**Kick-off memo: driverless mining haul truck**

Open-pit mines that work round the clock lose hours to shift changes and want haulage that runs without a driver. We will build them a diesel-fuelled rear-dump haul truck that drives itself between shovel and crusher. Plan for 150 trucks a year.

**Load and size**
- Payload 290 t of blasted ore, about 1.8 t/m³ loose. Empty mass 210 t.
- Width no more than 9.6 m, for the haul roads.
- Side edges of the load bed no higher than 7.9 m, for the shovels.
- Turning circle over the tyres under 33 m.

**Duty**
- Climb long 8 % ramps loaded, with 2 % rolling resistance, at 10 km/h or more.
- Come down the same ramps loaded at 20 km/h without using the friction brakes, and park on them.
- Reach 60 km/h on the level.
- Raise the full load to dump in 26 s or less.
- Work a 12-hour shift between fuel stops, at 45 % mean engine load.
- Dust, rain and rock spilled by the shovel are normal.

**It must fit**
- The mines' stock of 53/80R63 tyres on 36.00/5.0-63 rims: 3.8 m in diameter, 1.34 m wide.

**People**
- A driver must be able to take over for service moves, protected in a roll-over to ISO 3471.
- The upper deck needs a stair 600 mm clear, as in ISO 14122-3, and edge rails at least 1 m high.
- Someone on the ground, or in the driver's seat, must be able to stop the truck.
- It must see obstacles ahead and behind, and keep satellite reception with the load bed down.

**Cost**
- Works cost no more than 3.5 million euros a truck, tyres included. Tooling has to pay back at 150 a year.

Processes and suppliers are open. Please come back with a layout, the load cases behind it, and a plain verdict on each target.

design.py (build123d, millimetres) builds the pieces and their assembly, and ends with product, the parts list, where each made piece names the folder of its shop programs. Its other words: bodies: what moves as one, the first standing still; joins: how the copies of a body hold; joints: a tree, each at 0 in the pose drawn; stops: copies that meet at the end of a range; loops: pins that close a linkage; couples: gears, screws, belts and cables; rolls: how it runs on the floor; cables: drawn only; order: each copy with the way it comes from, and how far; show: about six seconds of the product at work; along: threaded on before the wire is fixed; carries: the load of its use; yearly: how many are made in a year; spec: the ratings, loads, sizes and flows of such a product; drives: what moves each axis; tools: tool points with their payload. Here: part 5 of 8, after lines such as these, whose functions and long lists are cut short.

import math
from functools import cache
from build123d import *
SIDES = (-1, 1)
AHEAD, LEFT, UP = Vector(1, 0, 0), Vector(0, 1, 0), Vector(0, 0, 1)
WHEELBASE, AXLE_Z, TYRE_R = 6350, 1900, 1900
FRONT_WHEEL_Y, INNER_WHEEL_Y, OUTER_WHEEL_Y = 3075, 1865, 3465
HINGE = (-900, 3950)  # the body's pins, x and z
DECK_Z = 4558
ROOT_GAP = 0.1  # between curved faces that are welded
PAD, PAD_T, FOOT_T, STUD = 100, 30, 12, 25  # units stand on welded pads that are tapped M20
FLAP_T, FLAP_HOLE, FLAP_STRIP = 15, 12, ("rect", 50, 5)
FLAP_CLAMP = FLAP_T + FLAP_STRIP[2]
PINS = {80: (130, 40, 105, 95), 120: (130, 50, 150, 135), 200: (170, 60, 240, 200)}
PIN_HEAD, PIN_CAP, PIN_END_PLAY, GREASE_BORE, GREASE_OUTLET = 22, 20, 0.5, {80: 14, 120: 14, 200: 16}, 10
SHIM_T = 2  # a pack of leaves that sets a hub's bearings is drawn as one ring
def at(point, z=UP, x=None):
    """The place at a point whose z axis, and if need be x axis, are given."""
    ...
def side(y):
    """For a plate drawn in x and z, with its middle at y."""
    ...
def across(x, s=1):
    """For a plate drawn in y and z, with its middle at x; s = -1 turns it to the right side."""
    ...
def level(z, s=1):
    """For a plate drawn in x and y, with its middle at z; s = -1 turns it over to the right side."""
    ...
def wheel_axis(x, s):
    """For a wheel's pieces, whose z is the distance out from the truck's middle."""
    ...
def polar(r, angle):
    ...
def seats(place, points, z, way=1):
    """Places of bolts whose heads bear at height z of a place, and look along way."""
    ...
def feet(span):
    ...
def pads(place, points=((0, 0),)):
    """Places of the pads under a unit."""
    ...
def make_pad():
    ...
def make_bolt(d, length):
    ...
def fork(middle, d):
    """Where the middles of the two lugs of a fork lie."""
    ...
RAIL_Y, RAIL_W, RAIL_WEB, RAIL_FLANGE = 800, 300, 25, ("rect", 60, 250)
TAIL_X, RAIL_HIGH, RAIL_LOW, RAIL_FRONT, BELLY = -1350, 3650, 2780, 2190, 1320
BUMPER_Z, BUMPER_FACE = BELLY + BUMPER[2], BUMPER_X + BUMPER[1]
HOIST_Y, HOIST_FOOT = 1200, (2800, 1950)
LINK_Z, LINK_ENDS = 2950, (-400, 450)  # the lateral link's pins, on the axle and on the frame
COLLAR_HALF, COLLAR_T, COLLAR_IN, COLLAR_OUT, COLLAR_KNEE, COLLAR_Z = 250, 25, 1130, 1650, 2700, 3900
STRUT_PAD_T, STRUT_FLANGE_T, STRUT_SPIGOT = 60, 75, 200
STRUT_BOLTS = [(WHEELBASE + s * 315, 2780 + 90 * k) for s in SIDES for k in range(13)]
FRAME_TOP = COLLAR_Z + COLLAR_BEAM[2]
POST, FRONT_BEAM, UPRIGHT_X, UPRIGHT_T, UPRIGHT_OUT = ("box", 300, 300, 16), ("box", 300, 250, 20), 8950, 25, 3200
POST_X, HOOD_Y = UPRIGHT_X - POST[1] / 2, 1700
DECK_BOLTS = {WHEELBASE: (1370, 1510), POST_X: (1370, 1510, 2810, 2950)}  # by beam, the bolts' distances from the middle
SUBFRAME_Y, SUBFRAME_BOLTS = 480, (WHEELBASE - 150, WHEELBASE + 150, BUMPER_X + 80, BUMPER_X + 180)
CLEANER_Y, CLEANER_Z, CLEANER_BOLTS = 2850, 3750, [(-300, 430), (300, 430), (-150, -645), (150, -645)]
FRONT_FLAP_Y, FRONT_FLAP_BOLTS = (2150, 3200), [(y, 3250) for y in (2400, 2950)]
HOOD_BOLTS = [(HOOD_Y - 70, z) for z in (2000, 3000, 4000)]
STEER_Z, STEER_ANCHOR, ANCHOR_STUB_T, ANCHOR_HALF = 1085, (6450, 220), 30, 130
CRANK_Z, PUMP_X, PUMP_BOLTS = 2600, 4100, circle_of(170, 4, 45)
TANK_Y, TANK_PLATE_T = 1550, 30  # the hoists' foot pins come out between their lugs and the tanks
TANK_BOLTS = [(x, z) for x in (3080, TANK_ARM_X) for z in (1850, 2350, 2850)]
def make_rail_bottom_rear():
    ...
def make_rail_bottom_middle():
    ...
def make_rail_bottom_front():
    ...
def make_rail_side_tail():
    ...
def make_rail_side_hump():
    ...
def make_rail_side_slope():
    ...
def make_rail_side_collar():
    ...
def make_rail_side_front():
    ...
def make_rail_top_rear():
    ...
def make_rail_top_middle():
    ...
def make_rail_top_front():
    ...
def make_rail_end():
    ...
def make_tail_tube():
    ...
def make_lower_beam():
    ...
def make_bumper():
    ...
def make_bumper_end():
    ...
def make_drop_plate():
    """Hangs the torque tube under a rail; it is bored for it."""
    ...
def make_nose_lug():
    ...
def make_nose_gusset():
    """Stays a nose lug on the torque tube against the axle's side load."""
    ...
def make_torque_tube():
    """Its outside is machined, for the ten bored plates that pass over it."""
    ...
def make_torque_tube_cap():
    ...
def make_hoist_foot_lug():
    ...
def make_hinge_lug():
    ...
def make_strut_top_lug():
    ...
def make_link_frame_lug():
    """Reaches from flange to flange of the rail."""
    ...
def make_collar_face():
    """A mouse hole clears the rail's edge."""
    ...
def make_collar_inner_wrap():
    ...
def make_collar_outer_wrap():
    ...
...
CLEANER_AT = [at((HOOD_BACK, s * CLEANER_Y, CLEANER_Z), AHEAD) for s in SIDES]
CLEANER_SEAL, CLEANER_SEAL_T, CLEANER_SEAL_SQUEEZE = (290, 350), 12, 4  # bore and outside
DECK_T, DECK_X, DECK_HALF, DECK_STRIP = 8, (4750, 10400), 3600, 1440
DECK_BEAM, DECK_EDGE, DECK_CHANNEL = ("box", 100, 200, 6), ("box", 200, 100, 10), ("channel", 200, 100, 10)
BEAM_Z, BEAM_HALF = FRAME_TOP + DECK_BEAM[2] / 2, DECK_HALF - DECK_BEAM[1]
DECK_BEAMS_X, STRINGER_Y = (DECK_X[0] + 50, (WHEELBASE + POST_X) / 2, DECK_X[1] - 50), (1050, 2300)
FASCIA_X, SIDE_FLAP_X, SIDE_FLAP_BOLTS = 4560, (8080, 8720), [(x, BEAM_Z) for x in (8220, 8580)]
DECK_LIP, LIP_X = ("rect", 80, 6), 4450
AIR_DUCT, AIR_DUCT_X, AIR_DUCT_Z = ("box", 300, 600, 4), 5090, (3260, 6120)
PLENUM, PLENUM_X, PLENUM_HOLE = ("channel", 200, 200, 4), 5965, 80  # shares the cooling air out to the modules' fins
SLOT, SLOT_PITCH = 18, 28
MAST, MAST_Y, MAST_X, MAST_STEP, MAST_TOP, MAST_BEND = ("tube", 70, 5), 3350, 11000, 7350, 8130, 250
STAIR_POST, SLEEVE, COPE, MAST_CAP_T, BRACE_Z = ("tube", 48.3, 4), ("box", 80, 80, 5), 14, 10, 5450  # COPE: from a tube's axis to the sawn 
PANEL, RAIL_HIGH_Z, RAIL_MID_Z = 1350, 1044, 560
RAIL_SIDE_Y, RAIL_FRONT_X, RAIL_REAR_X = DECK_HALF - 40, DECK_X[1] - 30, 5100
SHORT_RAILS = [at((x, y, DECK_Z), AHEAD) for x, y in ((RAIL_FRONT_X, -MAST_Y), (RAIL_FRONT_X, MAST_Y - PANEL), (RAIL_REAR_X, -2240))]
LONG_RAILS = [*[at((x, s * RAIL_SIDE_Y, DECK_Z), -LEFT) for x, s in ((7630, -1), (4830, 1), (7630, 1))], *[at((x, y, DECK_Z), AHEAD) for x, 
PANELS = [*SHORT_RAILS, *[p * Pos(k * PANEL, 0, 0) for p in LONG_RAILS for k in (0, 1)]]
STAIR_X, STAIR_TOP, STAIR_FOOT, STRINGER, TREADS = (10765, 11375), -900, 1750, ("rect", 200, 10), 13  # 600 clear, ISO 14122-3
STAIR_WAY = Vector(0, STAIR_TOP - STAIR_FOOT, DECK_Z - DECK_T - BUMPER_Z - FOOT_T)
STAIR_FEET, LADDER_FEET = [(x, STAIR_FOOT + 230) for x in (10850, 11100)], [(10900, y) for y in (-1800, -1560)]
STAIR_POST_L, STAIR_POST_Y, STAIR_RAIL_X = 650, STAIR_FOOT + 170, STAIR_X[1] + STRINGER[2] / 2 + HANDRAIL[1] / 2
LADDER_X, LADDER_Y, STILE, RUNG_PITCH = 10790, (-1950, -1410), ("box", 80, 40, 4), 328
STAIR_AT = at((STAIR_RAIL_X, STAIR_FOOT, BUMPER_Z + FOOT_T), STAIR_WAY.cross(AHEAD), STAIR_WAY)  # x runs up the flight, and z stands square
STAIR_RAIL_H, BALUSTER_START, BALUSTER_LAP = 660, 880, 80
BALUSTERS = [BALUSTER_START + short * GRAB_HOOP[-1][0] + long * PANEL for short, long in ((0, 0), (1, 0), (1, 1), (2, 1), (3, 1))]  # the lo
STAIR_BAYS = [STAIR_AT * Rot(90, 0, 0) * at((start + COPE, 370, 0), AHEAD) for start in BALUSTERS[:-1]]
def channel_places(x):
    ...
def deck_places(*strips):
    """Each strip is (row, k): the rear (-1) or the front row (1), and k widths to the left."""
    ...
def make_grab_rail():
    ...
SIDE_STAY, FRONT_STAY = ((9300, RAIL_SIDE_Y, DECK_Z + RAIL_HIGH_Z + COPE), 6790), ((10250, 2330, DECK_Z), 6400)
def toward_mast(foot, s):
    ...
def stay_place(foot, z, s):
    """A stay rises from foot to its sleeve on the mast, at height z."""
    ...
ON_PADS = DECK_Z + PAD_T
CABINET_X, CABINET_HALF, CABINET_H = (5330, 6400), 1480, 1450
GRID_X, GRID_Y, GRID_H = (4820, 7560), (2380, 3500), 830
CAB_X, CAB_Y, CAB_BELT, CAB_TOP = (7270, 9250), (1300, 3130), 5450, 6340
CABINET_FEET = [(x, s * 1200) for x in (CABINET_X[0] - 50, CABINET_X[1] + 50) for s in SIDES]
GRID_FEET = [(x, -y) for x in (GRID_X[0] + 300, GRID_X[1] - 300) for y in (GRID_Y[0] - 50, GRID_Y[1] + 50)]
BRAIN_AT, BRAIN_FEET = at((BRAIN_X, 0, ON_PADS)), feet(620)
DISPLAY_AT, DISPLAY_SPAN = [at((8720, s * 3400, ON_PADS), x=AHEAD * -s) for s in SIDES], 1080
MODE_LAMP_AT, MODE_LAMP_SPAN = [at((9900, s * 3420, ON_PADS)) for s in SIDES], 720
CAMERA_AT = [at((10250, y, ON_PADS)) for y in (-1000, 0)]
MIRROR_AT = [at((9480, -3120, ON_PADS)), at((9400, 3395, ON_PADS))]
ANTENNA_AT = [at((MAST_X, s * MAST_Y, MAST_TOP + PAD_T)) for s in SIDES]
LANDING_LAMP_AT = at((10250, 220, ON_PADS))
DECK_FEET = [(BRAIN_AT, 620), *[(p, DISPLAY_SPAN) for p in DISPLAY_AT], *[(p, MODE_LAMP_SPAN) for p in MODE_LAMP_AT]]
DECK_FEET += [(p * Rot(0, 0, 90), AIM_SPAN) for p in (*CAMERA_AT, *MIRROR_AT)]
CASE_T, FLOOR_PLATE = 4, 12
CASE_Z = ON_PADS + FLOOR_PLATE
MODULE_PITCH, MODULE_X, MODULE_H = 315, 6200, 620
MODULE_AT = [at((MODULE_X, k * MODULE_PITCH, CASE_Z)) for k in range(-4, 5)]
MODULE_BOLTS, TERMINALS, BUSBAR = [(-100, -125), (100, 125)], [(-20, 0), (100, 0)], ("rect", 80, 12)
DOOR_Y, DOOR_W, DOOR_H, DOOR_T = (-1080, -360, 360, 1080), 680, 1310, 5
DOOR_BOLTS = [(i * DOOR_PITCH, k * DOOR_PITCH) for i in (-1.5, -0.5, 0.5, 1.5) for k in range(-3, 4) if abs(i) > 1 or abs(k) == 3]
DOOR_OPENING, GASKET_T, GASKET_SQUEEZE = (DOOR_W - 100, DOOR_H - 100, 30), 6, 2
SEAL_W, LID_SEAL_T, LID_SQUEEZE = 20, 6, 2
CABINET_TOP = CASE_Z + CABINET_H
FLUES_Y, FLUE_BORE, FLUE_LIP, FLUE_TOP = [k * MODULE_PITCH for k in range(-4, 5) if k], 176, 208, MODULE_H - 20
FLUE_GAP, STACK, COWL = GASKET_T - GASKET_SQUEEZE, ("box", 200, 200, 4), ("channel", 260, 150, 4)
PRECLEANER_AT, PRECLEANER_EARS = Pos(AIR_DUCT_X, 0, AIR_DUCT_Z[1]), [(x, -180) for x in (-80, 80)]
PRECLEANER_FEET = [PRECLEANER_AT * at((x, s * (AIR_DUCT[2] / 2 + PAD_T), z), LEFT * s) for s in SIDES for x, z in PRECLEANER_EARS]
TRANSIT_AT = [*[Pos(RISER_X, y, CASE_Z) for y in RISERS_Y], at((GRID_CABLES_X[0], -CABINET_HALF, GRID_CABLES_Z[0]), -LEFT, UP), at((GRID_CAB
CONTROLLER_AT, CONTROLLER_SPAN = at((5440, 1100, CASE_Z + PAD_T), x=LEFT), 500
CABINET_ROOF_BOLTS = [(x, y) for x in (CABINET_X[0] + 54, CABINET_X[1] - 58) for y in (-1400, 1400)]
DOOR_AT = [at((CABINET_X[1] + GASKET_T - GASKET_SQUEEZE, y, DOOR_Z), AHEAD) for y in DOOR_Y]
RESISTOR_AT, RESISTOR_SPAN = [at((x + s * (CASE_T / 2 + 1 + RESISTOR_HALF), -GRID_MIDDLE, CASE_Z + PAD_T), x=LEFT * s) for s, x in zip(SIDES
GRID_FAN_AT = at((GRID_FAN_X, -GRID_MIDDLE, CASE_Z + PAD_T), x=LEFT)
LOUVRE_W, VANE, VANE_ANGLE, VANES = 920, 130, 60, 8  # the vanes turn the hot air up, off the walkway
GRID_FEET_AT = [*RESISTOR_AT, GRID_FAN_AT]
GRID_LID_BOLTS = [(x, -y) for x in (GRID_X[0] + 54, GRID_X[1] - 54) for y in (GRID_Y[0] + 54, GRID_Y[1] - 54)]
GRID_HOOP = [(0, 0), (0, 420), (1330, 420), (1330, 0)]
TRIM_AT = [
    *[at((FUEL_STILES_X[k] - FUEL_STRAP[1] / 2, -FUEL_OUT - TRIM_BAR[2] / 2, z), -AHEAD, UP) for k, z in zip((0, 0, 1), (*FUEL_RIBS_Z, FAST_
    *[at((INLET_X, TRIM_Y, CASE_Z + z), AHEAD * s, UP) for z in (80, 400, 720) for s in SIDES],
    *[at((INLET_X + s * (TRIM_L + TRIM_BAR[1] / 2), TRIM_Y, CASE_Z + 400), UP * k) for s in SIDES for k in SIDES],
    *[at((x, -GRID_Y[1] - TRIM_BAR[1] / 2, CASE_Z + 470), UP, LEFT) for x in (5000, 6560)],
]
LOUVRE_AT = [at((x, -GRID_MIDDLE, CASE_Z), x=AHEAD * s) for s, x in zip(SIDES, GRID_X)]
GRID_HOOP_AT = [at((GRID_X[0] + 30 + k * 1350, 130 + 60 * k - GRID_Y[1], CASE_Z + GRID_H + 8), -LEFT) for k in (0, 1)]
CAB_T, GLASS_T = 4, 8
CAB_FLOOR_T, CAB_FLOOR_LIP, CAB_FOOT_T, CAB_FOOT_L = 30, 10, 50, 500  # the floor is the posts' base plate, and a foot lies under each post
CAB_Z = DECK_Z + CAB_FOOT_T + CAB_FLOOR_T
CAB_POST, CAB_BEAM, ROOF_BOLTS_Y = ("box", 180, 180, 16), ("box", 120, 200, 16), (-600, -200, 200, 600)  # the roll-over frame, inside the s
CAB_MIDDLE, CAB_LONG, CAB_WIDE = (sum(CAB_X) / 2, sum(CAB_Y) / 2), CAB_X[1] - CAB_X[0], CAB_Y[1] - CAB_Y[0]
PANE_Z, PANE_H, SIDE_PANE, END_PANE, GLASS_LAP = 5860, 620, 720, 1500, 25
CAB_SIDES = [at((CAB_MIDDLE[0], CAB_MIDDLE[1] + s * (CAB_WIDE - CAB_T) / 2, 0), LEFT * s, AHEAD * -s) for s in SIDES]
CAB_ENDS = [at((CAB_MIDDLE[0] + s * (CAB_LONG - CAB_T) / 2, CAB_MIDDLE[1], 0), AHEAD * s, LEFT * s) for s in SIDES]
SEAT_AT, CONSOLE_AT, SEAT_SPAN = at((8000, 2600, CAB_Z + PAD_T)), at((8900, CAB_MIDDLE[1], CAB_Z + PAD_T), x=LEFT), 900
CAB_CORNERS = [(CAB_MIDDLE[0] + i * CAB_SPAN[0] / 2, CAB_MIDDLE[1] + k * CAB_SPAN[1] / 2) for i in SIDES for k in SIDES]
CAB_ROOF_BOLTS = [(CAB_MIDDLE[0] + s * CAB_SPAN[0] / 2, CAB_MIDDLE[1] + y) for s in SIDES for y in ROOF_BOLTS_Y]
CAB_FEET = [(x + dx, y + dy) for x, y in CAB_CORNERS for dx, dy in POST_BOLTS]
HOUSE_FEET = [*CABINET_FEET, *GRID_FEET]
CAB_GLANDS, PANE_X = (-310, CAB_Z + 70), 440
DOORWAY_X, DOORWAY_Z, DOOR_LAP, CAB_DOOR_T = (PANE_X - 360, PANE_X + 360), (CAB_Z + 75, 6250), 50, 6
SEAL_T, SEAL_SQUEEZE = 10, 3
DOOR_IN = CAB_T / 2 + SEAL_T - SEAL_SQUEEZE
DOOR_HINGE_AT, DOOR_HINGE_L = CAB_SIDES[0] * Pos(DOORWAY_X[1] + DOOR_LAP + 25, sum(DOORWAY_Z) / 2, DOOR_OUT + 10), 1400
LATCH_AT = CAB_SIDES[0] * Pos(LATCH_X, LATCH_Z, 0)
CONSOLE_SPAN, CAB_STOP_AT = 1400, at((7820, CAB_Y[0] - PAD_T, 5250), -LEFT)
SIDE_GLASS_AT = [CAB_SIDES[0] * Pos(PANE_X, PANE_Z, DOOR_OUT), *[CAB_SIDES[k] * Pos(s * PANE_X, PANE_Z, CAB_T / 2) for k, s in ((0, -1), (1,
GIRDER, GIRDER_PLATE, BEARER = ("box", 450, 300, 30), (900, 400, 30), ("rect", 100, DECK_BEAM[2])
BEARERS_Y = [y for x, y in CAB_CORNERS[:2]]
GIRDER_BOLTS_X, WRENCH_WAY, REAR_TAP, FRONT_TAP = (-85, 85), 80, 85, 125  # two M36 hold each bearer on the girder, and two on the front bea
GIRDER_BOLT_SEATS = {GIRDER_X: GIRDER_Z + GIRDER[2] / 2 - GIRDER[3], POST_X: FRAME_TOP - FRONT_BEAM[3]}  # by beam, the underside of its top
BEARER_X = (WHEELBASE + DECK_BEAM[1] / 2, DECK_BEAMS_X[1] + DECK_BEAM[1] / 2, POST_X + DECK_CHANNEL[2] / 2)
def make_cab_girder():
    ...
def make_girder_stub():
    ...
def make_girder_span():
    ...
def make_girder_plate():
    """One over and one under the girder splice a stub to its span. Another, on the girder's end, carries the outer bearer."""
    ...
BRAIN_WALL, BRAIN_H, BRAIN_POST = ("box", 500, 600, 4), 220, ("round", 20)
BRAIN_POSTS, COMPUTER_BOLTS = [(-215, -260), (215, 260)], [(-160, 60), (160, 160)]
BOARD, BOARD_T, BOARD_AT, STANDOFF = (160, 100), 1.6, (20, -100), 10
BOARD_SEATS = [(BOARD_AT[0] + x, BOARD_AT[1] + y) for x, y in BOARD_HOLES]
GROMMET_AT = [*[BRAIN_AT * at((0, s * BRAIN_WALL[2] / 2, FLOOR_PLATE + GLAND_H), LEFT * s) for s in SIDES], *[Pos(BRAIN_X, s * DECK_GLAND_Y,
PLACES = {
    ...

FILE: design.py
    "Top rail": [on_side_edge(s, TOP_WAY, TOP_RAIL, k * TOP_RAIL_L) for s in SIDES for k in (0, 1)],
    "End rail": [on_side_edge(s, END_WAY, END_RAIL, 42) for s in SIDES],
    "Lifting eye": [at((x, s * (UPPER_Y + SIDE_T + 15), z), LEFT * s) for s in SIDES for x, z in LIFT_AT],

    "Rail bracket": [at((SIDE_TOP[0][0], s * (UPPER_Y + SIDE_T + TOP_RAIL[2] + RAIL_BRACKET[2] / 2), SIDE_TOP[0][1]), -LEFT, TOP_WAY) * Pos(RAIL_BRACKET_RUN, -TOP_RAIL[1] / 2) for s in SIDES],
    "Knee rib": [BODY * side(s * y) for s in SIDES for y in RIB_Y],
    "Wall rib": [BODY * side(s * y) for s in SIDES for y in RIB_Y],
    "Inner haunch": [side(s * RIB_Y[0]) for s in SIDES],
    "Outer haunch": [side(s * RIB_Y[1]) for s in SIDES],
    "Canopy rib": [Pos(0, 0, rib_top(y)) * side(s * y) for s in SIDES for y in RIB_Y],
    "Canopy plate": [on_arch(CANOPY_X[0] + (row + 0.5) * CANOPY_ROW, k * CANOPY_ARC[0][0] - CANOPY_ANGLE) for row in range(4) for k in range(3)],
    "Canopy ear": [on_arch(CANOPY_X[0] - CANOPY_EAR / 2, a) for a in (-CANOPY_ANGLE, CANOPY_ANGLE - CANOPY_EAR_ARC[0][0])],
    "Fascia middle": [across(CANOPY_X[1] + SIDE_T / 2)],
    "Fascia end": [across(CANOPY_X[1] + SIDE_T / 2, s) for s in SIDES],
    "Number panel": [across(CANOPY_X[1] + SIDE_T + NUMBER_T / 2, s) for s in SIDES],
    "Hinge ear": [side(s * RAIL_Y) for s in SIDES],
    "Hoist head lug": [BODY * side(s * y) for s in SIDES for y in fork(HOIST_Y, 120)],
    "Rest cheek": [side(s * RAIL_Y + k * 100) for s in SIDES for k in SIDES],
    "Rest plate": [level(RAIL_HIGH + 1.5 * REST_T, s) for s in SIDES],
    "Flap post": [at((FLAP_X, s * y, FLAP_Z + FLAP_BAR[2] / 2)) for s in SIDES for y in (1750, 3340)],
    "Flap bar": [at((FLAP_X, s * FLAP_Y[0], FLAP_Z), LEFT * s) for s in SIDES],
    "Fender": [level(FLAP_Z, s) for s in SIDES],
    "Prop lug": [TAIL_PLANE * side(s * 3250 + k * 110) for s in SIDES for k in SIDES],
    "Body pad": [level(RAIL_HIGH + REST_T / 2, s) for s in SIDES],
    "Hinge bush": [at((HINGE[0], s * RAIL_Y + k * (BODY_EAR_T / 2 + BUSH_FLANGE), HINGE[1]), LEFT * -k) for s in SIDES for k in SIDES],
    "Rear flap": [p * Pos(0, 0, FLAP_T / 2) for p in REAR_FLAP_AT],
    "Rear flap strip": [at((FLAP_X + FLAP_BAR[1] / 2 + FLAP_T + FLAP_STRIP[2] / 2, s * (FLAP_MIDDLES[0] - FLAP_HALF), FLAP_Z), LEFT * s, UP) for s in SIDES],
    "Rear flap bolt": [q for p in REAR_FLAP_AT for q in seats(p, [(y, 0) for y in FLAP_BOLTS], FLAP_CLAMP)],
    "Axle bottom shell": [round_axle(DUCT_ANGLE - 120, AXLE_ARC)],
    "Axle rear shell": [round_axle(HATCH_ANGLE, AXLE_ARC)],
    "Axle top shell": [round_axle(DUCT_ANGLE, AXLE_ARC)],
    "Axle ring": [wheel_axis(0, s) * Pos(0, 0, AXLE_HALF + AXLE_RING_T / 2) for s in SIDES],
    "Nose deck": [NOSE_FRAME * Rot(turn, 0, 0) * at((NOSE_ROOT[0], 0, NOSE_ROOT[1]), NOSE_SLOPE.cross(LEFT), NOSE_SLOPE) * Pos(0, 0, NOSE_PLATE_T / 2) for turn in (0, 180)],
    "Nose cheek": [NOSE_FRAME * side(s * (NOSE_WIDE[1] - 40)) for s in SIDES],
    "Nose end": [NOSE_FRAME * across(NOSE_END[0] + 25)],
    "Nose eye": [NOSE_FRAME * side(0) * Pos(NOSE_L, 0, 0)],
    "Eye gusset": [NOSE_FRAME * level(k * EYE_GUSSET_Z, s) for s in SIDES for k in SIDES],
    "Strut foot lug": [AXLE * Pos(0, 0, -s * y) for s in SIDES for y in fork(RAIL_Y, 120)],
    "Link axle lug": [across(x) for x in fork(0, 120)],
    "Sling lug": [AXLE * Pos(0, 0, -s * SLING_Y) for s in SIDES],
    "Nose socket": [NOSE_JOINT],
    "Nose ring": NOSE_RING_AT,
    "Nose screw": [q for p in NOSE_RING_AT for q in seats(p, NOSE_SCREWS, NOSE_RING[2] / 2)],
    "Axle hatch": [round_axle(HATCH_ANGLE, HATCH_ARC)],
    "Axle transit": [AXLE * Rot(0, 0, DUCT_ANGLE)],
    "Hatch bolt": [AXLE * at(Vector(*polar(AXLE_R + 0.05 + HATCH_T, HATCH_ANGLE + a), y), polar(1, HATCH_ANGLE + a), UP) for a, y in HATCH_BOLTS],
    "Motor frame flange": [p * Pos(0, 0, MOTOR_FLANGE_Z + MOTOR_FLANGE_T / 2) for p in REAR],
    "Motor frame pilot": [p * Pos(0, 0, MOTOR_FLANGE_Z - PILOT_L / 2) for p in REAR],
    "Motor frame bell": [p * Rot(0, 0, a) * Pos(0, -BELL_ARC[0][1], MOTOR_FLANGE_Z + MOTOR_FLANGE_T + BELL_L / 2) for p in REAR for a in (0, 180)],
    "Motor frame shoulder": [p * Pos(0, 0, REAR_SPINDLE_Z - SHOULDER_T / 2) for p in REAR],
    "Rear spindle": REAR,
    "Rear brake housing": REAR,
    "Rear brake rotor": REAR,
    "Rear brake bolt": [q for p in REAR for q in seats(p, REAR_BRAKE_BOLTS, REAR_CONES[0] - BRAKE_SETBACK)],
    "Rear cone": bearing_places(REAR, REAR_CONES),
    "Rear cup": bearing_places(REAR, REAR_CONES),
    "Rear hub": REAR,
    "Rear shim": [p * Pos(0, 0, REAR_CONES[1] - SHIM_T / 2) for p in REAR],
    "Fixed carrier": REAR,
    "Slow planet": [p * q for p in REAR for q in planet_places(SLOW)],
    "Turning carrier": REAR,
    "Fast planet": [p * q for p in REAR for q in planet_places(FAST)],
    "Sun shaft": REAR,
    "Ring gear": REAR,
    "Carrier bolt": [q for p in REAR for q in seats(p, CARRIER_BOLTS, CARRIER_TOP)],
    "Ring bolt": [q for p in REAR for q in seats(p, RING_BOLTS, OUTER_DISC + RING_FLANGE_T)],
    "Ring dowel": [q for p in REAR for q in seats(p, RING_PINS, OUTER_DISC + RING_FLANGE_T)],
    "Gear cover": REAR,
    "Cover bolt": [q for p in REAR for q in seats(p, COVER_BOLTS, COVER_SEAT)],
    "Gear plug": [p * Pos(*point) for p in REAR for point in ((*GEAR_PLUG, GEAR_PLUG_SEAT), (*GEAR_DRAIN, OUTER_DISC + RING_FLANGE_T))],
    "Motor stator": REAR,
    "Motor rotor": REAR,
    "Motor bolt": [q for p in REAR for q in seats(p, MOTOR_BOLTS, MOTOR_FOOT - MOTOR_FOOT_T, -1)],
    "Speed sensor": SPEED_SENSOR_AT,
    "Park disc": [p * Pos(0, 0, SHAFT_END - PARK_DISC_T / 2) for p in REAR],
    "Park disc bolt": [q for p in REAR for q in seats(p, PARK_BOLTS, SHAFT_END - PARK_DISC_T, -1)],
    "Park caliper": REAR,
    "Caliper bolt": [q for p in REAR for q in seats(p, CALIPER_BOLTS, MOTOR_Z[0] - 30, -1)],
    "Motor frame bolt": [q for p in REAR for q in seats(p, MOTOR_FRAME_BOLTS, MOTOR_FLANGE_Z + MOTOR_FLANGE_T)],
    "Inner rim": [p * Pos(0, 0, INNER_WHEEL_Y) for p in REAR],
    "Inner tyre": [p * Pos(0, 0, INNER_WHEEL_Y) for p in REAR],
    "Inner wheel bolt": [q for p in REAR for q in seats(p, INNER_WHEEL_BOLTS, INNER_DISC + DISC_T)],
    "Outer rim": [p * Pos(0, 0, OUTER_WHEEL_Y) for p in REAR],
    "Outer tyre": [p * Pos(0, 0, OUTER_WHEEL_Y) for p in REAR],
    "Outer wheel bolt": [q for p in REAR for q in seats(p, OUTER_WHEEL_BOLTS, OUTER_DISC + DISC_T)],
    "Rear strut housing": REAR_STRUT_AT,
    "Rear strut rod": REAR_STRUT_AT,
    "Link bar": [at((0, LINK_ENDS[0] + LINK_TAIL, LINK_Z), LEFT)],
    "Link eye": [at((0, y, LINK_Z), AHEAD, LEFT * -s) for s, y in zip(SIDES, LINK_ENDS)],
    "Link socket": LINK_JOINTS,
    "Link ball": LINK_JOINTS,
    "Nose ball": [NOSE_JOINT],
    "Strut ball": [*STRUT_TOPS, *STRUT_FEET],
    "Front strut housing": KINGPINS,
    "Front strut rod": KINGPINS,
    "Strut bolt": [at((x, s * (COLLAR_OUT + STRUT_PAD_T + STRUT_FLANGE_T), z), LEFT * s) for s in SIDES for x, z in STRUT_BOLTS],
    "Front spindle": [p * Rot(0, 0, 90 + 90 * s) for s, p in zip(SIDES, FRONT)],
    "Brake plate": [p * Pos(0, 0, KNUCKLE_FACE + BRAKE_PLATE_T / 2) for p in FRONT],
    "Front brake housing": FRONT,
    "Front brake rotor": FRONT,
    "Front brake bolt": [q for p in FRONT for q in seats(p, FRONT_BRAKE_BOLTS, FRONT_CONES[0] - BRAKE_SETBACK)],
    "Front cone": bearing_places(FRONT, FRONT_CONES),
    "Front cup": bearing_places(FRONT, FRONT_CONES),
    "Front hub": FRONT,
    "Front shim": [p * Pos(0, 0, FRONT_CONES[1] - SHIM_T / 2) for p in FRONT],
    "Bearing retainer": [p * Pos(0, 0, FRONT_CONES[1] + RETAINER_T / 2) for p in FRONT],
    "Retainer bolt": [q for p in FRONT for q in seats(p, RETAINER_BOLTS, FRONT_CONES[1] + RETAINER_T)],
    "Hub cap": FRONT,
    "Hub cap bolt": [q for p in FRONT for q in seats(p, HUB_CAP_BOLTS, HUB_CAP_SEAT)],
    "Hub plug": [p * Pos(*point) for p in FRONT for point in ((*HUB_PLUG, HUB_PLUG_SEAT), (*HUB_DRAIN, HUB_CAP_SEAT))],
    "Rod bolt": [q for p in KINGPINS for q in seats(p, ROD_BOLTS, KNUCKLE_TOP + ROD_FLANGE_T)],
    "Steering arm": [p for pair in ARM_AT for p in pair],
    "Arm spacer": [p * Pos(0, 0, STEER_Z - PINS[80][0] / 2) for p in KINGPINS],
    "Arm bolt": [q for p in KINGPINS for q in seats(p, ARM_BOLTS, STEER_Z - PINS[80][0] / 2 - ARM_T, -1)],
    "Front rim": [p * Pos(0, 0, FRONT_WHEEL_Y) for p in FRONT],
    "Front tyre": [p * Pos(0, 0, FRONT_WHEEL_Y) for p in FRONT],
    "Front wheel bolt": [q for p in FRONT for q in seats(p, FRONT_WHEEL_BOLTS, FRONT_DISC + DISC_T)],
    "Tie tube": [at(TIE_POINTS[0] + LEFT * (TIE_TAIL + TIE_PLUG_L), LEFT)],
    "Tie plug": [at(TIE_POINTS[0] + LEFT * (TIE_TAIL + TIE_PLUG_L), -LEFT)],
    "Tie adjuster": [at(TIE_POINTS[1] - LEFT * (TIE_TAIL + ADJUSTER_L), LEFT, -UP)],
    "Tie eye": [at(p, UP, LEFT * -s) for s, p in zip(SIDES, TIE_POINTS)],
    "Tie socket": TIE_JOINTS,
    "Tie ball": TIE_JOINTS,
    "Steering barrel": STEER_AT,
    "Steering rod": STEER_AT,
    "Steering ball": [*ANCHOR_JOINTS, *STEER_JOINTS],
    "Hoist barrel": HOIST_AT,
    "Hoist first stage": HOIST_AT,
    "Hoist second stage": HOIST_AT,
    "Hoist rod": HOIST_AT,
    "Large pin": [pin_place(p, 200) for p in PINNED[200]],
    "Large pin cap": [cap_place(p, 200) for p in PINNED[200]],
    "Large pin bolt": [cap_place(p, 200, PIN_CAP) for p in PINNED[200]],
    "Middle pin": [pin_place(p, 120) for p in PINNED[120]],
    "Middle pin cap": [cap_place(p, 120) for p in PINNED[120]],
    "Middle pin bolt": [cap_place(p, 120, PIN_CAP) for p in PINNED[120]],
    "Small pin": [pin_place(p, 80) for p in PINNED[80]],
    "Small pin cap": [cap_place(p, 80) for p in PINNED[80]],
    "Small pin bolt": [cap_place(p, 80, PIN_CAP) for p in PINNED[80]],
    "Pin keeper": [keeper_place(p, d) for d, joints in PINNED.items() for p in joints],
    "Subframe rail right": [at((SUBFRAME_X[0], 70 - SUBFRAME_Y, BUMPER_Z + SUBFRAME[1] / 2), AHEAD, UP)],
    "Subframe rail left": [at((SUBFRAME_X[1], SUBFRAME_Y - 70, BUMPER_Z + SUBFRAME[1] / 2), -AHEAD, UP)],
    "Subframe tie": [at((x, 70 - SUBFRAME_Y, BUMPER_Z + 110), LEFT) for x in (5350, 6800, 9700, 10500)],
    "Engine": [Location()],
    "Alternator": [Location()],
    "Radiator": [Location()],
    "Power bolt": [Pos(x, s * SUBFRAME_Y, SUBFRAME_TOP + POWER_FOOT_T) for x in (*ENGINE_FEET, *ALTERNATOR_FEET, *RADIATOR_FEET) for s in SIDES],
    "Subframe bolt": [Pos(x, s * SUBFRAME_Y, BUMPER_Z + SUBFRAME[3]) for x in SUBFRAME_BOLTS for s in SIDES],
    "Pumps": [PUMP_AT],
    "Pump bolt": seats(PUMP_AT, PUMP_BOLTS, 30),
    "Hoist valve": [HOIST_VALVE_AT],
    "Steering valve": [STEER_VALVE_AT],
    "Brake valve": [BRAKE_VALVE_AT],
    "Accumulator": ACCUMULATOR_AT,
    "Fuel tank lid": [level(z, -1) for z in (FUEL_Z[0] + FUEL_LID_T / 2, FUEL_Z[1] - FUEL_LID_T / 2, *BAFFLE_Z)],
    "Fuel tank side": [side(-y) for y in (TANK_IN + TANK_T / 2, FUEL_OUT - TANK_T / 2)],
    "Fuel tank end": [across(x, -1) for x in (FUEL_X[0] + TANK_T / 2, FUEL_X[1] - TANK_T / 2)],
    "Fuel tank stile": [at((x, -FUEL_OUT - FUEL_STRAP[2] / 2, FUEL_Z[0])) for x in FUEL_STILES_X],
    "Fuel tank rib": [at((FUEL_STILES_X[0] + FUEL_STRAP[1] / 2, -FUEL_OUT - FUEL_STRAP[2] / 2, z), AHEAD, UP) for z in FUEL_RIBS_Z],
    "Oil tank shell": [at((OIL_X, TANK_IN + OIL[2] / 2, OIL_Z[0]))],
    "Oil tank neck": [at((x, TANK_IN, z), -LEFT) for x, z in NECKS],
    "Oil tank lid": [Pos(OIL_X, TANK_IN + OIL[2] / 2, z) for z in (OIL_Z[0] - TANK_T / 2, OIL_Z[1] + TANK_T / 2)],
    "Tank bar": [at((x, s * (TANK_Y + TANK_BAR[2] / 2), 1750)) for s in SIDES for x, z in TANK_BOLTS[::3]],
    "Tank filler": FILLER_AT,
    "Tank cock": [*DRAIN_AT, at((FAST_FILL[0], -TANK_IN, FAST_FILL[1]), LEFT), *[at((x, TANK_IN - NECK_L, z), -LEFT, -UP if (x, z) == RETURN_NECK else UP) for x, z in NECKS]],
    "Tank cleanout": CLEANOUT_AT,
    "Fast fill": [at((FAST_FILL[0], -FUEL_OUT, FAST_FILL[1]), -LEFT)],
    "Tank bolt": [at((x, s * (TANK_Y - TANK_PLATE_T), z), LEFT * -s) for s in SIDES for x, z in TANK_BOLTS],
    "Hood side": [side(s * (HOOD_Y - HOOD_T / 2)) for s in SIDES],
    "Hood flange": [across(HOOD_BACK + 6, s) for s in SIDES],
    "Lamp panel": [at((LAMP_X - HOOD_T / 2, s * (HOOD_Y - HOOD_T), BUMPER_Z + HOOD_H / 2), UP * s, LEFT * -s) for s in SIDES],
    "Hood foot": [level(BUMPER_Z + 6, s) for s in SIDES],
    "Grille post": [at((GRILLE_X - 30, s * (GRILLE_HALF - HOOD_T / 2 - GRILLE_POST[2] / 2), BUMPER_Z)) for s in SIDES],
    "Grille bar": [at((GRILLE_X - 30, -GRILLE_IN, z), LEFT) for z in (BUMPER_Z + 300, GRILLE_BAR_Z, HOOD_TOP - 40)],
    "Grille": [across(GRILLE_X - 70 - HOOD_T / 2, s) for s in SIDES],
    "Lamp pad": [q for p in HEADLAMP_AT for q in pads(p)],
    "Headlamp": HEADLAMP_AT,
    "Hood bolt": [across(HOOD_BACK + 12, s) * Pos(y, z) * Rot(90 - 90 * s, 0, 0) for s in SIDES for y, z in HOOD_BOLTS],
    "Air cleaner": CLEANER_AT,
    "Cleaner gasket": [p * Pos(0, 0, CLEANER_SEAL_T / 2 - CLEANER_SEAL_SQUEEZE) for p in CLEANER_AT],
    "Cleaner bolt": [q for p in CLEANER_AT for q in seats(p, CLEANER_BOLTS, FOOT_T)],
    "Front flap": [across(UPRIGHT_X - FLAP_T / 2, s) for s in SIDES],
    "Front flap strip": [at((UPRIGHT_X - FLAP_T - FLAP_STRIP[2] / 2, s * FRONT_FLAP_Y[0], FRONT_FLAP_BOLTS[0][1]), LEFT * s, UP) for s in SIDES],
    "Front flap bolt": [at((UPRIGHT_X - FLAP_CLAMP, s * y, z), -AHEAD) for s in SIDES for y, z in FRONT_FLAP_BOLTS],
    "Collar channel": channel_places(WHEELBASE),
    "Upright channel": channel_places(POST_X),
    "Deck beam": [at((x, 0, BEAM_Z), LEFT * s) for x in DECK_BEAMS_X for s in SIDES],
    "Long stringer": [at((x + 50, s * y, BEAM_Z), AHEAD) for x in (DECK_BEAMS_X[0], POST_X) for s in SIDES for y in STRINGER_Y],
    "Short stringer": [*[at((x + 50, s * STRINGER_Y[1], BEAM_Z), AHEAD) for x in (WHEELBASE, DECK_BEAMS_X[1]) for s in SIDES], at((WHEELBASE + 50, STRINGER_Y[0], BEAM_Z), AHEAD)],
    "Rear bearer": [at((BEARER_X[0], y, BEAM_Z), AHEAD) for y in BEARERS_Y],
    "Middle bearer": [Pos(0, 0, BEAM_Z) * side(y) for y in BEARERS_Y],
    "Front bearer": [Pos(0, 0, BEAM_Z) * side(y) for y in BEARERS_Y],
    "Deck edge": [at((FASCIA_X, s * (DECK_HALF - DECK_BEAM[1] / 2), BEAM_Z), AHEAD, UP) for s in SIDES],
    "Deck lip": [at((LIP_X, s * (DECK_HALF + DECK_LIP[1] / 2), FRAME_TOP + 20), AHEAD) for s in SIDES],
    "Deck plate": deck_places((-1, -2), (-1, 2), (1, 0)),
    "Deck access plate": deck_places((-1, -1), (-1, 1), (1, -2), (1, -1), (1, 1), (1, 2)),
    "Deck way plate": [level(DECK_Z - DECK_T / 2)],
    "Air duct": [at((AIR_DUCT_X, 0, AIR_DUCT_Z[0]))],
    "Precleaner": [PRECLEANER_AT],
    "Hood top": [level(DECK_Z - DECK_T / 2)],
    "Landing": [level(DECK_Z - DECK_T / 2)],
    "Landing bracket": [side(y) for y in (-1980, -1360, 0, 1350)],
    "Stair foot": [level(BUMPER_Z + FOOT_T / 2)],
    "Stair stringer": [at((x, STAIR_FOOT, BUMPER_Z + FOOT_T), STAIR_WAY, STAIR_WAY.cross(AHEAD)) for x in STAIR_X],
    "Stair tread": [at(Vector(STAIR_X[0] + STRINGER[2] / 2, STAIR_FOOT, BUMPER_Z + FOOT_T) + STAIR_WAY * k / TREADS, AHEAD) for k in range(1, TREADS)],
    "Stair post": [Pos(STAIR_RAIL_X, STAIR_POST_Y, BUMPER_Z + FOOT_T)],
    "Stair rail": [across(STAIR_RAIL_X)],
    "Baluster": [STAIR_AT * Pos(along, 0, -BALUSTER_LAP) for along in BALUSTERS],
    "Number board": [across(STAIR_X[1] + STRINGER[2] / 2 + NUMBER_T / 2)],
    "Ladder foot": [level(BUMPER_Z + FOOT_T / 2)],

    "Ladder stile": [at((LADDER_X, y, BUMPER_Z + FOOT_T)) for y in LADDER_Y],
    "Ladder rung": [at((LADDER_X, LADDER_Y[0] + STILE[2] / 2, DECK_Z - 20 - k * RUNG_PITCH), LEFT) for k in range(9)],
    "Short rail": SHORT_RAILS,
    "Long rail": LONG_RAILS,
    "Rail socket": [p * at((k * PANEL, 0, 0), LEFT) for rails, legs in ((SHORT_RAILS, 2), (LONG_RAILS, 3)) for p in rails for k in range(legs)],
    "Rail post": [p * at((PANEL, 0, 0), LEFT) for p in LONG_RAILS],
    "Knee rail": [*[p * at((COPE, RAIL_MID_Z, 0), AHEAD) for p in PANELS], STAIR_BAYS[1]],
    "Toe board": PANELS,
    "Mast": [side(s * MAST_Y) for s in SIDES],
    "Mast sleeve": [at((MAST_X, s * MAST_Y, z - SOCKET_L / 2), UP, toward_mast(foot, s)) for s in SIDES for foot, z in (((RAIL_FRONT_X, MAST_Y), BRACE_Z), FRONT_STAY, SIDE_STAY)],
    "Right side stay": [stay_place(*SIDE_STAY, -1)[0]],
    "Left side stay": [stay_place(*SIDE_STAY, 1)[0]],
    "Front stay": [stay_place(*FRONT_STAY, s)[0] for s in SIDES],
    "Mast brace": [at((RAIL_FRONT_X + COPE, s * MAST_Y, BRACE_Z), AHEAD, UP) for s in SIDES],
    "Mast cap": [Pos(MAST_X, s * MAST_Y, MAST_STEP + MAST_CAP_T / 2) for s in SIDES],
    "Mast pole": [Pos(MAST_X, s * MAST_Y, MAST_STEP + MAST_CAP_T) for s in SIDES],
    "Deck pad": [*pads(Pos(0, 0, ON_PADS), CABINET_FEET + GRID_FEET), *[q for p, span in DECK_FEET for q in pads(p, feet(span))], *[q for p in (*ANTENNA_AT, *PRECLEANER_FEET, LANDING_LAMP_AT) for q in pads(p)]],
    "Cab foot": seats(Location(), CAB_CORNERS, DECK_Z + CAB_FOOT_T / 2),
    "Deck bolt": [Pos(x, s * y, FRAME_TOP + DECK_CHANNEL[3]) for x, ys in DECK_BOLTS.items() for s in SIDES for y in ys
        if x != POST_X or abs(s * y - BEARERS_Y[0]) > BEARER[1] / 2],  # where the inner bearer fills the channel, its own bolts serve
    "Foot bolt": seats(Location(), [*SENSOR_FEET, *HOOD_FEET, *STAIR_FEET, *LADDER_FEET], BUMPER_Z + FOOT_T),
    "Side flap": [side(s * (BEAM_HALF - FLAP_T / 2)) for s in SIDES],
    "Side flap strip": [at((SIDE_FLAP_X[0], s * (BEAM_HALF - FLAP_T - FLAP_STRIP[2] / 2), BEAM_Z), AHEAD, UP) for s in SIDES],
    "Side flap bolt": [at((x, s * (BEAM_HALF - FLAP_CLAMP), z), LEFT * -s) for s in SIDES for x, z in SIDE_FLAP_BOLTS],
    "Payload display": DISPLAY_AT,
    "Mode lamp": MODE_LAMP_AT,
    "Landing lamp": [LANDING_LAMP_AT],
    "Camera": CAMERA_AT,
    "Right mirror": MIRROR_AT[:1],
    "Left mirror": MIRROR_AT[1:],
    "Antenna": ANTENNA_AT,
    "Cabinet floor": [level(ON_PADS + FLOOR_PLATE / 2)],
    "Cabinet back": [across(CABINET_X[0] + CASE_T / 2)],
    "Cabinet right end": [side(CASE_T / 2 - CABINET_HALF)],
    "Cabinet left end": [side(CABINET_HALF - CASE_T / 2)],
    "Cabinet front": [across(CABINET_X[1] - 4)],
    "Cabinet plenum": [at((PLENUM_X, CASE_T - CABINET_HALF, CASE_Z + PLENUM[2]), LEFT)],
    "Flue gasket": [Pos(PLENUM_X, y, CASE_Z + z) for z in (PLENUM[2] + GASKET_T / 2, FLUE_TOP + GASKET_T / 2) for y in FLUES_Y],
    "Cable transit": TRANSIT_AT,
    "Phase module": [*MODULE_AT[:3], *MODULE_AT[6:]],
    "Rectifier": MODULE_AT[3:4],
    "Link capacitor": MODULE_AT[4:5],
    "Chopper": MODULE_AT[5:6],
    "Module bolt": [q for p in MODULE_AT for q in seats(p, MODULE_BOLTS, FOOT_T)],
    "Busbar": [at((MODULE_X + x, -4 * MODULE_PITCH - 50, CASE_Z + MODULE_H + BUSBAR[2] / 2), LEFT) for x, y in TERMINALS],
    "Busbar bolt": [q for p in MODULE_AT for q in seats(p, TERMINALS, MODULE_H + BUSBAR[2])],
    "Cabinet pad": pads(CONTROLLER_AT, feet(CONTROLLER_SPAN)),
    "Drive controller": [CONTROLLER_AT],
    "Controller bolt": seats(CONTROLLER_AT, feet(CONTROLLER_SPAN), FOOT_T),
    "Cabinet roof pad": pads(Pos(0, 0, CABINET_TOP), CABINET_ROOF_BOLTS),
    "Cabinet roof": [level(CABINET_TOP + CASE_T / 2)],
    "Flue stack": [Pos(PLENUM_X, y, CASE_Z + FLUE_TOP + FLUE_GAP) for y in FLUES_Y],
    "Cabinet cowl": [at((PLENUM_X, -CABINET_HALF, CABINET_TOP + CASE_T + COWL[2]), LEFT)],
    "Cabinet roof bolt": seats(Location(), CABINET_ROOF_BOLTS, CABINET_TOP + CASE_T),
    "Cabinet door": [p * Pos(0, 0, DOOR_T / 2) for p in DOOR_AT],
    "Door gasket": [p * Pos(0, 0, GASKET_SQUEEZE - GASKET_T / 2) for p in DOOR_AT],
    "Door bolt": [q for p in DOOR_AT for q in seats(p, DOOR_BOLTS, DOOR_T)],
    "Grid floor": [level(ON_PADS + FLOOR_PLATE / 2)],
    "Grid outer side": [side(CASE_T / 2 - GRID_Y[1])],
    "Trim bar": TRIM_AT,
    "Grid inner side": [side(-CASE_T / 2 - GRID_Y[0])],
    "Grid end": [across(x, -1) for x in (GRID_X[0] + CASE_T / 2, GRID_X[1] - CASE_T / 2)],
    "Louvre vane": [p * Pos(ROOT_GAP, 0, 71 + 3 * k * SLOT_PITCH) * Rot(0, -VANE_ANGLE, 0) * Pos(0, 0, -CASE_T / 2) for p in LOUVRE_AT for k in range(VANES)],
    "Grid pad": [*[q for p in GRID_FEET_AT for q in pads(p, feet(RESISTOR_SPAN))], *pads(Pos(0, 0, CASE_Z + GRID_H), GRID_LID_BOLTS)],
    "Grid resistor": RESISTOR_AT,
    "Grid blower": [GRID_FAN_AT],
    "Grid bolt": [q for p in GRID_FEET_AT for q in seats(p, feet(RESISTOR_SPAN), FOOT_T)],
    "Grid lid": [level(CASE_Z + GRID_H + 4)],
    "Grid coaming": [at((GRID_X[0] + 130, -y, CASE_Z + GRID_H + 8 + 50), AHEAD) for y in (GRID_Y[0] + 40, GRID_Y[1] - 40)],
    "Grid socket": [p * at(foot, LEFT) for p in GRID_HOOP_AT for foot in GRID_HOOP[::3]],
    "Grid hoop": GRID_HOOP_AT,
    "Grid lid bolt": seats(Location(), GRID_LID_BOLTS, CASE_Z + GRID_H + 8),
    "Cab floor": [at((0, CAB_MIDDLE[1], CAB_Z - CAB_FLOOR_T / 2), UP * s) for s in SIDES],
    "Cab post": seats(Location(), CAB_CORNERS, CAB_Z),
    "Cab cross beam": [at((x, y + CAB_POST[1] / 2, z), LEFT) for z in (CAB_Z + CAB_BEAM[2] / 2, CAB_TOP - CAB_BEAM[2] / 2) for x, y in CAB_CORNERS[::2]],
    "Cab pad": [*pads(SEAT_AT, feet(SEAT_SPAN)), *pads(CONSOLE_AT, feet(CONSOLE_SPAN))],
    "Cab inner side": CAB_SIDES[:1],
    "Cab outer side": CAB_SIDES[1:],
    "Cab end": CAB_ENDS,
    "Cab inner frame": CAB_SIDES[:1],
    "Cab outer frame": CAB_SIDES[1:],
    "Cab end frame": CAB_ENDS,
    "Cab roof": [at((0, CAB_MIDDLE[1], CAB_TOP + 6), UP * s) for s in SIDES],
    "Cab panel": [CAB_SIDES[1] * Pos(-PANE_X, 0, CAB_T)],
    "Cab stop pad": pads(CAB_STOP_AT),
    "Seat": [SEAT_AT],
    "Console": [CONSOLE_AT],
    "Cab bolt": [*seats(SEAT_AT, feet(SEAT_SPAN), FOOT_T), *seats(CONSOLE_AT, feet(CONSOLE_SPAN), FOOT_T)],
    "Cab door": [CAB_SIDES[0] * Pos(0, 0, DOOR_IN + CAB_DOOR_T / 2)],
    "Door seal": [CAB_SIDES[0] * Pos(PANE_X, sum(DOORWAY_Z) / 2, (CAB_T + SEAL_T) / 2)],
    "Hinge leaf": [DOOR_HINGE_AT],
    "Hinge wing": [DOOR_HINGE_AT],
    "Latch case": [LATCH_AT],
    "Latch lever": [LATCH_AT],
    "Side glass": SIDE_GLASS_AT,
    "End glass": [p * Pos(0, PANE_Z, CAB_T / 2) for p in CAB_ENDS],
    "Cab roof bolt": seats(Location(), CAB_ROOF_BOLTS, CAB_TOP + 12),
    "House bolt": seats(Location(), HOUSE_FEET, CASE_Z),
    "Post bolt": seats(Location(), CAB_FEET, CAB_Z),
    "Kit box floor": [BRAIN_AT * Pos(0, 0, FLOOR_PLATE / 2)],
    "Kit box wall": [BRAIN_AT * Pos(0, 0, FLOOR_PLATE)],
    "Kit box post": seats(BRAIN_AT, BRAIN_POSTS, FLOOR_PLATE),
    "Grommet strip": GROMMET_AT,
    "Computer": [BRAIN_AT * Pos(0, 0, FLOOR_PLATE)],
    "Computer bolt": seats(BRAIN_AT, COMPUTER_BOLTS, FLOOR_PLATE + 6),
    "Board spacer": seats(BRAIN_AT, BOARD_SEATS, FLOOR_PLATE),
    "Interface board": [BRAIN_AT * Pos(*BOARD_AT, FLOOR_PLATE + STANDOFF)],
    "Board screw": seats(BRAIN_AT, BOARD_SEATS, FLOOR_PLATE + STANDOFF + BOARD_T),
    "Kit box lid": [BRAIN_AT * Pos(0, 0, FLOOR_PLATE + BRAIN_H + CASE_T / 2)],
    "Kit box seal": [BRAIN_AT * Pos(0, 0, FLOOR_PLATE + BRAIN_H - LID_SEAL_T / 2)],
    "Kit lid bolt": seats(BRAIN_AT, BRAIN_POSTS, FLOOR_PLATE + BRAIN_H + CASE_T),
    "Battery box": [BATTERY_AT],
    "Greaser": [GREASER_AT],
    "Radar": [*FRONT_RADAR_AT, *REAR_RADAR_AT],
    "Laser scanner": [SCANNER_AT],
    "Stop button": [BUMPER_STOP_AT, CAB_STOP_AT],
    "Body switch": [BODY_SWITCH_AT],
    "Limit switch": [LIMIT_SWITCH_AT],
    "Unit bolt": [q for p, span in (*FRAME_FEET, *DECK_FEET) for q in seats(p, feet(span), FOOT_T)],
    "Precleaner bolt": [p * Pos(0, 0, FOOT_T) for p in PRECLEANER_FEET],
    "Girder bolt": [at((x + dx, y, z), -UP) for x, z in GIRDER_BOLT_SEATS.items() for y in BEARERS_Y for dx in GIRDER_BOLTS_X],
}
# A piece that serves in several places is one line of the parts list; its copies are numbered through these places in turn
USES = {
    "Unit bolt": ["Unit bolt", "Hood bolt", "Cleaner bolt", "Foot bolt", "Controller bolt", "Grid bolt", "Grid lid bolt", "Cab bolt", "House bolt", "Precleaner bolt"],
    "Mounting bolt": ["Power bolt", "Tank bolt"],
    "Caliper bolt": ["Caliper bolt", "Post bolt"],
    "Strut bolt": ["Strut bolt", "Girder bolt"],
    "Motor bolt": ["Motor bolt", "Ring bolt"],
    "Roof bolt": ["Cabinet roof bolt", "Cab roof bolt"],
    "Kit bolt": ["Computer bolt", "Kit lid bolt"],
    "Flap bolt": ["Rear flap bolt", "Front flap bolt", "Side flap bolt"],
    "Rail socket": ["Rail socket", "Grab socket", "Grid socket"],
    "Cabinet pad": ["Cabinet pad", "Cabinet roof pad"],
    "Cab pad": ["Cab pad", "Cab stop pad"],
    "Sill diaphragm": ["Sill diaphragm", "Collar diaphragm"],
}


def placed(name, piece):
    return [place * piece for use in USES.get(name, [name]) for place in PLACES[use]]


if __name__ == "__main__":
    assembly = Compound(children=[
        *placed("Rail bottom rear", make_rail_bottom_rear()),  # Rail bottom rear
        *placed("Rail bottom middle", make_rail_bottom_middle()),  # Rail bottom middle
        *placed("Rail bottom front", make_rail_bottom_front()),  # Rail bottom front
        *placed("Rail side tail", make_rail_side_tail()),  # Rail side tail
        *placed("Rail side hump", make_rail_side_hump()),  # Rail side hump
        *placed("Rail side slope", make_rail_side_slope()),  # Rail side slope
        *placed("Rail side collar", make_rail_side_collar()),  # Rail side collar
        *placed("Rail side front", make_rail_side_front()),  # Rail side front
        *placed("Rail top rear", make_rail_top_rear()),  # Rail top rear
        *placed("Rail top middle", make_rail_top_middle()),  # Rail top middle
        *placed("Rail top front", make_rail_top_front()),  # Rail top front
        *placed("Rail end", make_rail_end()),  # Rail end
        *placed("Rail diaphragm", make_rail_diaphragm()),  # Rail diaphragm
        *placed("Tail tube", make_tail_tube()),  # Tail tube
        *placed("Lower beam", make_lower_beam()),  # Lower beam
        *placed("Bumper", make_bumper()),  # Bumper
        *placed("Bumper end", make_bumper_end()),  # Bumper end
        *placed("Drop plate", make_drop_plate()),  # Drop plate
        *placed("Nose lug", make_nose_lug()),  # Nose lug
        *placed("Nose gusset", make_nose_gusset()),  # Nose gusset
        *placed("Torque tube", make_torque_tube()),  # Torque tube
        *placed("Torque tube cap", make_torque_tube_cap()),  # Torque tube cap
        *placed("Hoist foot lug", make_hoist_foot_lug()),  # Hoist foot lug
        *placed("Hinge lug", make_hinge_lug()),  # Hinge lug
        *placed("Strut top lug", make_strut_top_lug()),  # Strut top lug
        *placed("Link frame lug", make_link_frame_lug()),  # Link frame lug
        *placed("Collar face", make_collar_face()),  # Collar face
        *placed("Collar inner wrap", make_collar_inner_wrap()),  # Collar inner wrap
        *placed("Collar outer wrap", make_collar_outer_wrap()),  # Collar outer wrap
        *placed("Strut pad", make_strut_pad()),  # Strut pad
        *placed("Collar beam", make_collar_beam()),  # Collar beam
        *placed("Upright post", make_upright_post()),  # Upright post
        *placed("Front beam", make_front_beam()),  # Front beam
        *placed("Cab girder", make_cab_girder()),  # Cab girder
        *placed("Girder stub", make_girder_stub()),  # Girder stub
        *placed("Girder span", make_girder_span()),  # Girder span
        *placed("Girder plate", make_girder_plate()),  # Girder plate
        *placed("Upright inner plate", make_upright_inner_plate()),  # Upright inner plate
        *placed("Upright wing", make_upright_wing()),  # Upright wing
        *placed("Intake stub", make_intake_stub()),  # Intake stub
        *placed("Intake pipe", make_intake_pipe()),  # Intake pipe
        *placed("Exhaust hanger", make_exhaust_hanger()),  # Exhaust hanger
        *placed("Exhaust pipe", make_exhaust_pipe()),  # Exhaust pipe
        *placed("Exhaust lagging", make_exhaust_lagging()),  # Exhaust lagging
        *placed("Anchor stub", make_anchor_stub()),  # Anchor stub
        *placed("Anchor plate", make_anchor_plate()),  # Anchor plate
        *placed("Pump plate", make_pump_plate()),  # Pump plate
        *placed("Tank arm", make_tank_arm()),  # Tank arm
        *placed("Tank plate", make_tank_plate()),  # Tank plate
        *placed("Sensor cheek", make_sensor_cheek()),  # Sensor cheek
        *placed("Sensor floor", make_sensor_floor()),  # Sensor floor
        *placed("Sensor mask", make_sensor_mask()),  # Sensor mask
        *placed("Sensor visor", make_sensor_visor()),  # Sensor visor
        *placed("Sensor foot", make_sensor_foot()),  # Sensor foot
        *placed("Contact hanger", make_contact_hanger()),  # Contact hanger
        *placed("Contact bar", make_contact_bar()),  # Contact bar
        *placed("Step stile", make_step_stile()),  # Step stile
        *placed("Step tread", make_step_tread()),  # Step tread
        *placed("Grab hoop", make_grab_hoop()),  # Grab hoop
        *placed("Grab rail", make_grab_rail()),  # Grab rail
        *placed("Radar shelf", make_radar_shelf()),  # Radar shelf
        *placed("Frame pad", make_pad()),  # Frame pad
        *placed("Sill", make_sill()),  # Sill
        *placed("Sill cap", make_sill_cap()),  # Sill cap
        *placed("Sill diaphragm", make_sill_diaphragm()),  # Sill diaphragm
        *placed("Middle rib", make_middle_rib()),  # Middle rib
        *placed("Floor rib", make_floor_rib()),  # Floor rib
        *placed("Floor plate", make_floor_plate()),  # Floor plate
        *placed("Tail rib", make_tail_rib()),  # Tail rib
        *placed("Tail plate", make_tail_plate()),  # Tail plate
        *placed("Tail edge plate", make_tail_edge_plate()),  # Tail edge plate
        *placed("Front curve", make_front_curve()),  # Front curve
        *placed("Side curve", make_side_curve()),  # Side curve
        *placed("Body corner", make_body_corner()),  # Body corner
        *placed("Tail horn right", make_tail_horn_right()),  # Tail horn right
        *placed("Tail horn left", make_tail_horn_left()),  # Tail horn left
        *placed("Strap", make_strap()),  # Strap
        *placed("Horn strap", make_horn_strap()),  # Horn strap
        *placed("Wall middle plate", make_wall_middle_plate()),  # Wall middle plate
        *placed("Wall inner plate", make_wall_inner_plate()),  # Wall inner plate
        *placed("Wall outer plate", make_wall_outer_plate()),  # Wall outer plate
        *placed("Corner cap", make_corner_cap()),  # Corner cap
        *placed("Corner plate", make_corner_plate()),  # Corner plate
        *placed("Lower side rear", make_lower_side_rear()),  # Lower side rear
        *placed("Lower side front", make_lower_side_front()),  # Lower side front
        *placed("Crease bar", make_crease_bar()),  # Crease bar
        *placed("Upper side tail", make_upper_side_tail()),  # Upper side tail
        *placed("Upper side middle", make_upper_side_middle()),  # Upper side middle
        *placed("Upper side front", make_upper_side_front()),  # Upper side front
        *placed("Wing root", make_wing_root()),  # Wing root
        *placed("Wing tip", make_wing_tip()),  # Wing tip
        *placed("Top rail", make_top_rail()),  # Top rail
        *placed("End rail", make_end_rail()),  # End rail
        *placed("Lifting eye", make_lifting_eye()),  # Lifting eye
        *placed("Rail bracket", make_rail_bracket()),  # Rail bracket
        *placed("Knee rib", make_knee_rib()),  # Knee rib
        *placed("Wall rib", make_wall_rib()),  # Wall rib
        *placed("Inner haunch", make_inner_haunch()),  # Inner haunch
        *placed("Outer haunch", make_outer_haunch()),  # Outer haunch
        *placed("Canopy rib", make_canopy_rib()),  # Canopy rib
        *placed("Canopy plate", make_canopy_plate()),  # Canopy plate
        *placed("Canopy ear", make_canopy_ear()),  # Canopy ear
        *placed("Fascia middle", make_fascia_middle()),  # Fascia middle
        *placed("Fascia end", make_fascia_end()),  # Fascia end
        *placed("Number panel", make_number_panel()),  # Number panel
        *placed("Hinge ear", make_hinge_ear()),  # Hinge ear
        *placed("Hoist head lug", make_hoist_head_lug()),  # Hoist head lug
        *placed("Rest cheek", make_rest_cheek()),  # Rest cheek
        *placed("Rest plate", make_rest_plate()),  # Rest plate
        *placed("Flap post", make_flap_post()),  # Flap post
        *placed("Flap bar", make_flap_bar()),  # Flap bar
        *placed("Fender", make_fender()),  # Fender
        *placed("Prop lug", make_prop_lug()),  # Prop lug
        *placed("Body pad", make_body_pad()),  # Body pad
        *placed("Hinge bush", make_hinge_bush()),  # Hinge bush
        *placed("Rear flap", make_rear_flap()),  # Rear flap
        *placed("Rear flap strip", make_rear_flap_strip()),  # Rear flap strip
        *placed("Flap bolt", make_bolt(10, 30)),  # Flap bolt
        *placed("Axle bottom shell", make_axle_bottom_shell()),  # Axle bottom shell

        *placed("Axle rear shell", make_axle_rear_shell()),  # Axle rear shell
        *placed("Axle top shell", make_axle_top_shell()),  # Axle top shell
        *placed("Axle ring", make_axle_ring()),  # Axle ring
        *placed("Nose deck", make_nose_deck()),  # Nose deck
        *placed("Nose cheek", make_nose_cheek()),  # Nose cheek
        *placed("Nose end", make_nose_end()),  # Nose end
        *placed("Nose eye", make_nose_eye()),  # Nose eye
        *placed("Eye gusset", make_eye_gusset()),  # Eye gusset
        *placed("Strut foot lug", make_strut_foot_lug()),  # Strut foot lug
        *placed("Link axle lug", make_link_axle_lug()),  # Link axle lug
        *placed("Sling lug", make_sling_lug()),  # Sling lug
        *placed("Nose socket", make_socket(200)),  # Nose socket
        *placed("Nose ring", make_nose_ring()),  # Nose ring
